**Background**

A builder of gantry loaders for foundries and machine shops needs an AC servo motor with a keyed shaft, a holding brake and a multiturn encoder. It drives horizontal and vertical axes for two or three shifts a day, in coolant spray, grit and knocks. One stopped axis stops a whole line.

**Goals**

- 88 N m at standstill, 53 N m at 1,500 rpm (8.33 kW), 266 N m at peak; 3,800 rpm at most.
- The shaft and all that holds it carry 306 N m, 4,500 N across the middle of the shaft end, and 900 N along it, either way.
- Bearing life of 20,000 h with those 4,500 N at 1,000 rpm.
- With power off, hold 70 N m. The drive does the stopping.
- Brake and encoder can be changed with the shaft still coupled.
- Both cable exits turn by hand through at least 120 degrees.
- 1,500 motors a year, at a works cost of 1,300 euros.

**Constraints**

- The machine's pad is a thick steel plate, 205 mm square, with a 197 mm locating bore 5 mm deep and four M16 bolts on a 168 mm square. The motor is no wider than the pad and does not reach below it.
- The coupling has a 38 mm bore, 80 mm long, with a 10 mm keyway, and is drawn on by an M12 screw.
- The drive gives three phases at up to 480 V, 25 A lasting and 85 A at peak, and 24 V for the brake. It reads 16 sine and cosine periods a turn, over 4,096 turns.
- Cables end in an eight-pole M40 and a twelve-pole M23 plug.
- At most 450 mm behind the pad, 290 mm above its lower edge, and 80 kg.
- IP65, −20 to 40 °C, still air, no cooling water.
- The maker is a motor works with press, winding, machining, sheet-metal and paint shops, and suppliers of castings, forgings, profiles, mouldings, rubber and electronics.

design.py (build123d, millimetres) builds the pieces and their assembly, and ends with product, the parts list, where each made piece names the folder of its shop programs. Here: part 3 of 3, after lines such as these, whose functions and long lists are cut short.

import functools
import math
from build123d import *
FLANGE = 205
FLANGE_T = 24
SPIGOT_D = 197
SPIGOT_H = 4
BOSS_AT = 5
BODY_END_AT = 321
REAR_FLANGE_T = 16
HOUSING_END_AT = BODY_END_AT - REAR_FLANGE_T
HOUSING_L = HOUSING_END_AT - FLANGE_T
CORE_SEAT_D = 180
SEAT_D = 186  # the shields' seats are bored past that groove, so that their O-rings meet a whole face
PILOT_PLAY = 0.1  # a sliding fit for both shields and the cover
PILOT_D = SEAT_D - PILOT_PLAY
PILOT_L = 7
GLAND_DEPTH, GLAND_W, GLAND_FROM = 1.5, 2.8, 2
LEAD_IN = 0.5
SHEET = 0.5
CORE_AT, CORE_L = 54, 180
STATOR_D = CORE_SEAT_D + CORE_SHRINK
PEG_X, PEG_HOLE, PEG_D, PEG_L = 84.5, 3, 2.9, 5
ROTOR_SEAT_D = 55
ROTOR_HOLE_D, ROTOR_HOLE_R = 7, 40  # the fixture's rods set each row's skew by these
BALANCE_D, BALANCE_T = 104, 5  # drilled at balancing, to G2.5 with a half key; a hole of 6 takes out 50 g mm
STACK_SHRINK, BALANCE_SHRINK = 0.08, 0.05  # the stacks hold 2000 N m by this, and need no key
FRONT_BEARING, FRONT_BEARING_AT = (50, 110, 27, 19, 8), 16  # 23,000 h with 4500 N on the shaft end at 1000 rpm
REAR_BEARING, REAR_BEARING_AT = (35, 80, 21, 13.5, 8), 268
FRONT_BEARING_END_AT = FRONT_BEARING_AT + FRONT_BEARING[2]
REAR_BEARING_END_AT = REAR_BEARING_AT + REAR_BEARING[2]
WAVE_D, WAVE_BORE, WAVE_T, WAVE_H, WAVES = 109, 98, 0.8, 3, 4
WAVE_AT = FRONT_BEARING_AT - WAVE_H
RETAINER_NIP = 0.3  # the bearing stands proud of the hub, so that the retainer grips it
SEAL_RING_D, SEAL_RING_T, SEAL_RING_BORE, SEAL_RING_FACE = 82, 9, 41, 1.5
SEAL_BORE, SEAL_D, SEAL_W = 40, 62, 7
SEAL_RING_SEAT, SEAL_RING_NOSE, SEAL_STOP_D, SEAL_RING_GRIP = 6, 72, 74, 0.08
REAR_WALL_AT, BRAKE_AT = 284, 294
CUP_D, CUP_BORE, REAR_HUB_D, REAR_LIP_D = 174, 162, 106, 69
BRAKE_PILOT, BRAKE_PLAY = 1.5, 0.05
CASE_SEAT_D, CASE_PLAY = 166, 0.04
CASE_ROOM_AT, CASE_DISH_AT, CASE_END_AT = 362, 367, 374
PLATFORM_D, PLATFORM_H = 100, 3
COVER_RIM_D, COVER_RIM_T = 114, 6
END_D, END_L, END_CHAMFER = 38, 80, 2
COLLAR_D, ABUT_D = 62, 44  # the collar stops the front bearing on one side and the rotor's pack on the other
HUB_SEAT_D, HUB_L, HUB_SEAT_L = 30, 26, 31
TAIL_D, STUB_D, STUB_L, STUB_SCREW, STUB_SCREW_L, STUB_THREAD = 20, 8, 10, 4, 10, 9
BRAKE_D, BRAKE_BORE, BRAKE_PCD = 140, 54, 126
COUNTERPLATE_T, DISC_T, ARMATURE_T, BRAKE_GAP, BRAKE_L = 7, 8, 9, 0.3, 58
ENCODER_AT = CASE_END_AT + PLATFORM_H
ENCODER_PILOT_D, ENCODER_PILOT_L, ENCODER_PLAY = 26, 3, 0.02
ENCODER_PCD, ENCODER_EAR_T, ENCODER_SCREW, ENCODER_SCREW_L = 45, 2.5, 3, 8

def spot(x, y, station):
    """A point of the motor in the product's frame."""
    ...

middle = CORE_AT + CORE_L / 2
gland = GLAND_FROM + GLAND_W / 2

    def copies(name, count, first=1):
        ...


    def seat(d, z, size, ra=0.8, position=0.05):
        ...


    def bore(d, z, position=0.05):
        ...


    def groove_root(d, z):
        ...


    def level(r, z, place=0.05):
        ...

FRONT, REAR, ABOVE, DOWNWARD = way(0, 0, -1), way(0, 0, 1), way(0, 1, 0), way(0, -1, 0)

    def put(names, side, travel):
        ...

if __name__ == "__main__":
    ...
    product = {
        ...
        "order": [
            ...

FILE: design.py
            put("Cover O-ring-1", REAR, 35), put("Rear cover-1", REAR, 35), put(copies("Cover screw, thread lock", 4), REAR, 45),
            put(copies("Lifting eye", 2), ABOVE, 70), put("Output key-1", ABOVE, 20),
        ],
        "show": [{"move": {"brake": BRAKE_GAP}, "seconds": 0.3}, {"move": {"shaft": 90}, "seconds": 0.7}, {"move": {"shaft": -90}, "seconds": 0.9},
                 {"move": {"shaft": 1080}, "seconds": 2.4, "steady": True}, {"move": {"brake": 0}, "seconds": 0.3},
                 {"move": {"power swivel": -90, "signal swivel": 90}, "seconds": 0.8}, {"move": {"power swivel": 0, "signal swivel": 0}, "seconds": 0.8}],
        "tolerances": {
            "Housing": {"general": "ISO 2768-mK", "datums": [[0, FLANGE / 2 - 5, 0], [SEAT_D / 2, 0, PILOT_L / 2]],
                        "features": [bore(CORE_SEAT_D, CORE_L / 2, 0.08), bore(SEAT_D, PILOT_L / 2), bore(SEAT_D, HOUSING_L - PILOT_L, 0.08), level(FLANGE / 2 - 5, HOUSING_L, 0.1)]},
            "Front shield": {"general": "ISO 2768-mK", "datums": [[0, FLANGE / 2 - 5, FLANGE_T], [PILOT_D / 2, 0, FLANGE_T + 1]],
                             "features": [bore(FRONT_BEARING[1], FLANGE_T), seat(SEAL_RING_D, BOSS_AT + SEAL_RING_SEAT / 2, "JS7", 1.6), seat(PILOT_D, FLANGE_T + 1, "js7"),
                                          seat(SPIGOT_D, -SPIGOT_H / 2, "js6"), groove_root(SEAT_D, FLANGE_T + gland), level(WAVE_BORE / 2, WAVE_AT, 0.1)]},
            "Rear shield": {"general": "ISO 2768-mK", "datums": [[0, FLANGE / 2 - 5, 0], [PILOT_D / 2, 0, -1]],
                            "features": [bore(REAR_BEARING[1], REAR_BEARING_AT + 10 - HOUSING_END_AT, 0.03), seat(PILOT_D, -1, "js7"), groove_root(SEAT_D, -gland),
                                         bore(CASE_SEAT_D, REAR_FLANGE_T - gland, 0.04), seat(BRAKE_D + 2 * BRAKE_PLAY, BRAKE_AT + BRAKE_PILOT / 2 - HOUSING_END_AT, "H9", 1.6, 0.1),
                                         level(REAR_LIP_D / 2 + 2, REAR_BEARING_END_AT - HOUSING_END_AT), level(REAR_HUB_D / 2 - 2, REAR_BEARING_AT + RETAINER_NIP - HOUSING_END_AT),
                                         level(FLANGE / 2 - 3, REAR_FLANGE_T)]},
            "Brake housing": {"general": "ISO 2768-mK", "datums": [[0, CASE_SEAT_D / 2 + 3, 0], [CASE_SEAT_D / 2, 0, -1]],
                              "features": [seat(CASE_SEAT_D - CASE_PLAY, -1, "js6"), groove_root(CASE_SEAT_D, -gland), bore(ENCODER_PILOT_D, ENCODER_AT - BODY_END_AT - 2, 0.03),
                                           seat(PLATFORM_D, CASE_END_AT - BODY_END_AT + 1, "h9", 1.6, 0.1), level(ENCODER_PCD / 2 + 8, ENCODER_AT - BODY_END_AT)]},
            "Rear cover": {"general": "ISO 2768-mK", "datums": [[0, COVER_RIM_D / 2 - 2, 0]],
                           "features": [seat(PLATFORM_D + PILOT_PLAY, PLATFORM_H - LEAD_IN, "H9", 1.6, 0.1), level(PLATFORM_D / 2 + GLAND_W / 2, GLAND_DEPTH)]},
            "Drive shaft": {"general": "ISO 2768-fH", "datums": [[ABUT_D / 2 - 2, 0, REAR_BEARING_AT], [REAR_BEARING[0] / 2, 0, REAR_BEARING_AT + 10]],
                            "features": [*[seat(d, station, "js6", 0.8, 0.02) for d, station in (
                                             (END_D, -END_L / 2), (FRONT_BEARING[0], FRONT_BEARING_AT + 10), (ROTOR_SEAT_D, middle), (REAR_BEARING[0], REAR_BEARING_AT + 10),
                                             (HUB_SEAT_D, BRAKE_AT + HUB_L / 2), (STUB_D, ENCODER_AT + STUB_L / 2))],
                                         seat(SEAL_BORE, BOSS_AT + 5, "h8", 0.4), level(COLLAR_D / 2 - 3, FRONT_BEARING_END_AT, 0.1), level(TAIL_D / 2 - 3, ENCODER_AT)]},
            "Seal ring": {"general": "ISO 2768-mK", "datums": [[SEAL_STOP_D / 2 + 1, 0, SEAL_RING_SEAT]],
                          "features": [seat(SEAL_RING_D + SEAL_RING_GRIP, SEAL_RING_SEAT / 2, "js7"), seat(SEAL_D, SEAL_RING_T / 2, "H8", 1.6)]},
            # The sheets of one lot are alike within 0.03; each lot is measured, and its housings are bored to keep the shrink fit.
            "Stator lamination": {"general": "ISO 2768-fH", "datums": [[0, PEG_X, 0]], "features": [{"at": [STATOR_D / 2, 0, SHEET / 2], "size": [-0.065, 0.065]}]},
            "Rotor lamination": {"general": "ISO 2768-fH", "datums": [[ROTOR_HOLE_R, 0, 0]], "features": [{"at": [(ROTOR_SEAT_D - STACK_SHRINK) / 2, 0, SHEET / 2], "size": [-0.04, 0.04]}]},
            "Balance ring": {"general": "ISO 2768-mK", "datums": [[ROTOR_HOLE_R, 0, 0]], "features": [seat(ROTOR_SEAT_D - BALANCE_SHRINK, BALANCE_T / 2, "JS7", 1.6)]},
        },
        "stands": False,
        "mounted": ["Front shield-1"],
        "part_of": "machine axis",
        "spec": {
            "grams": 71000,
            "volts": 480, "watts": 8330, "ip": 65, "rpm": 3800, "celsius": [-20, 40],
            "loads": [{"on": "Drive shaft-1", "newtons": 4500, "way": DOWNWARD, "at": spot(0, END_D / 2, -END_L / 2)},
                      {"on": "Drive shaft-1", "newtons": 900, "way": REAR, "at": spot(0, 0, -END_L)}, {"joint": "shaft", "newton_metres": 306}],
        },
    }
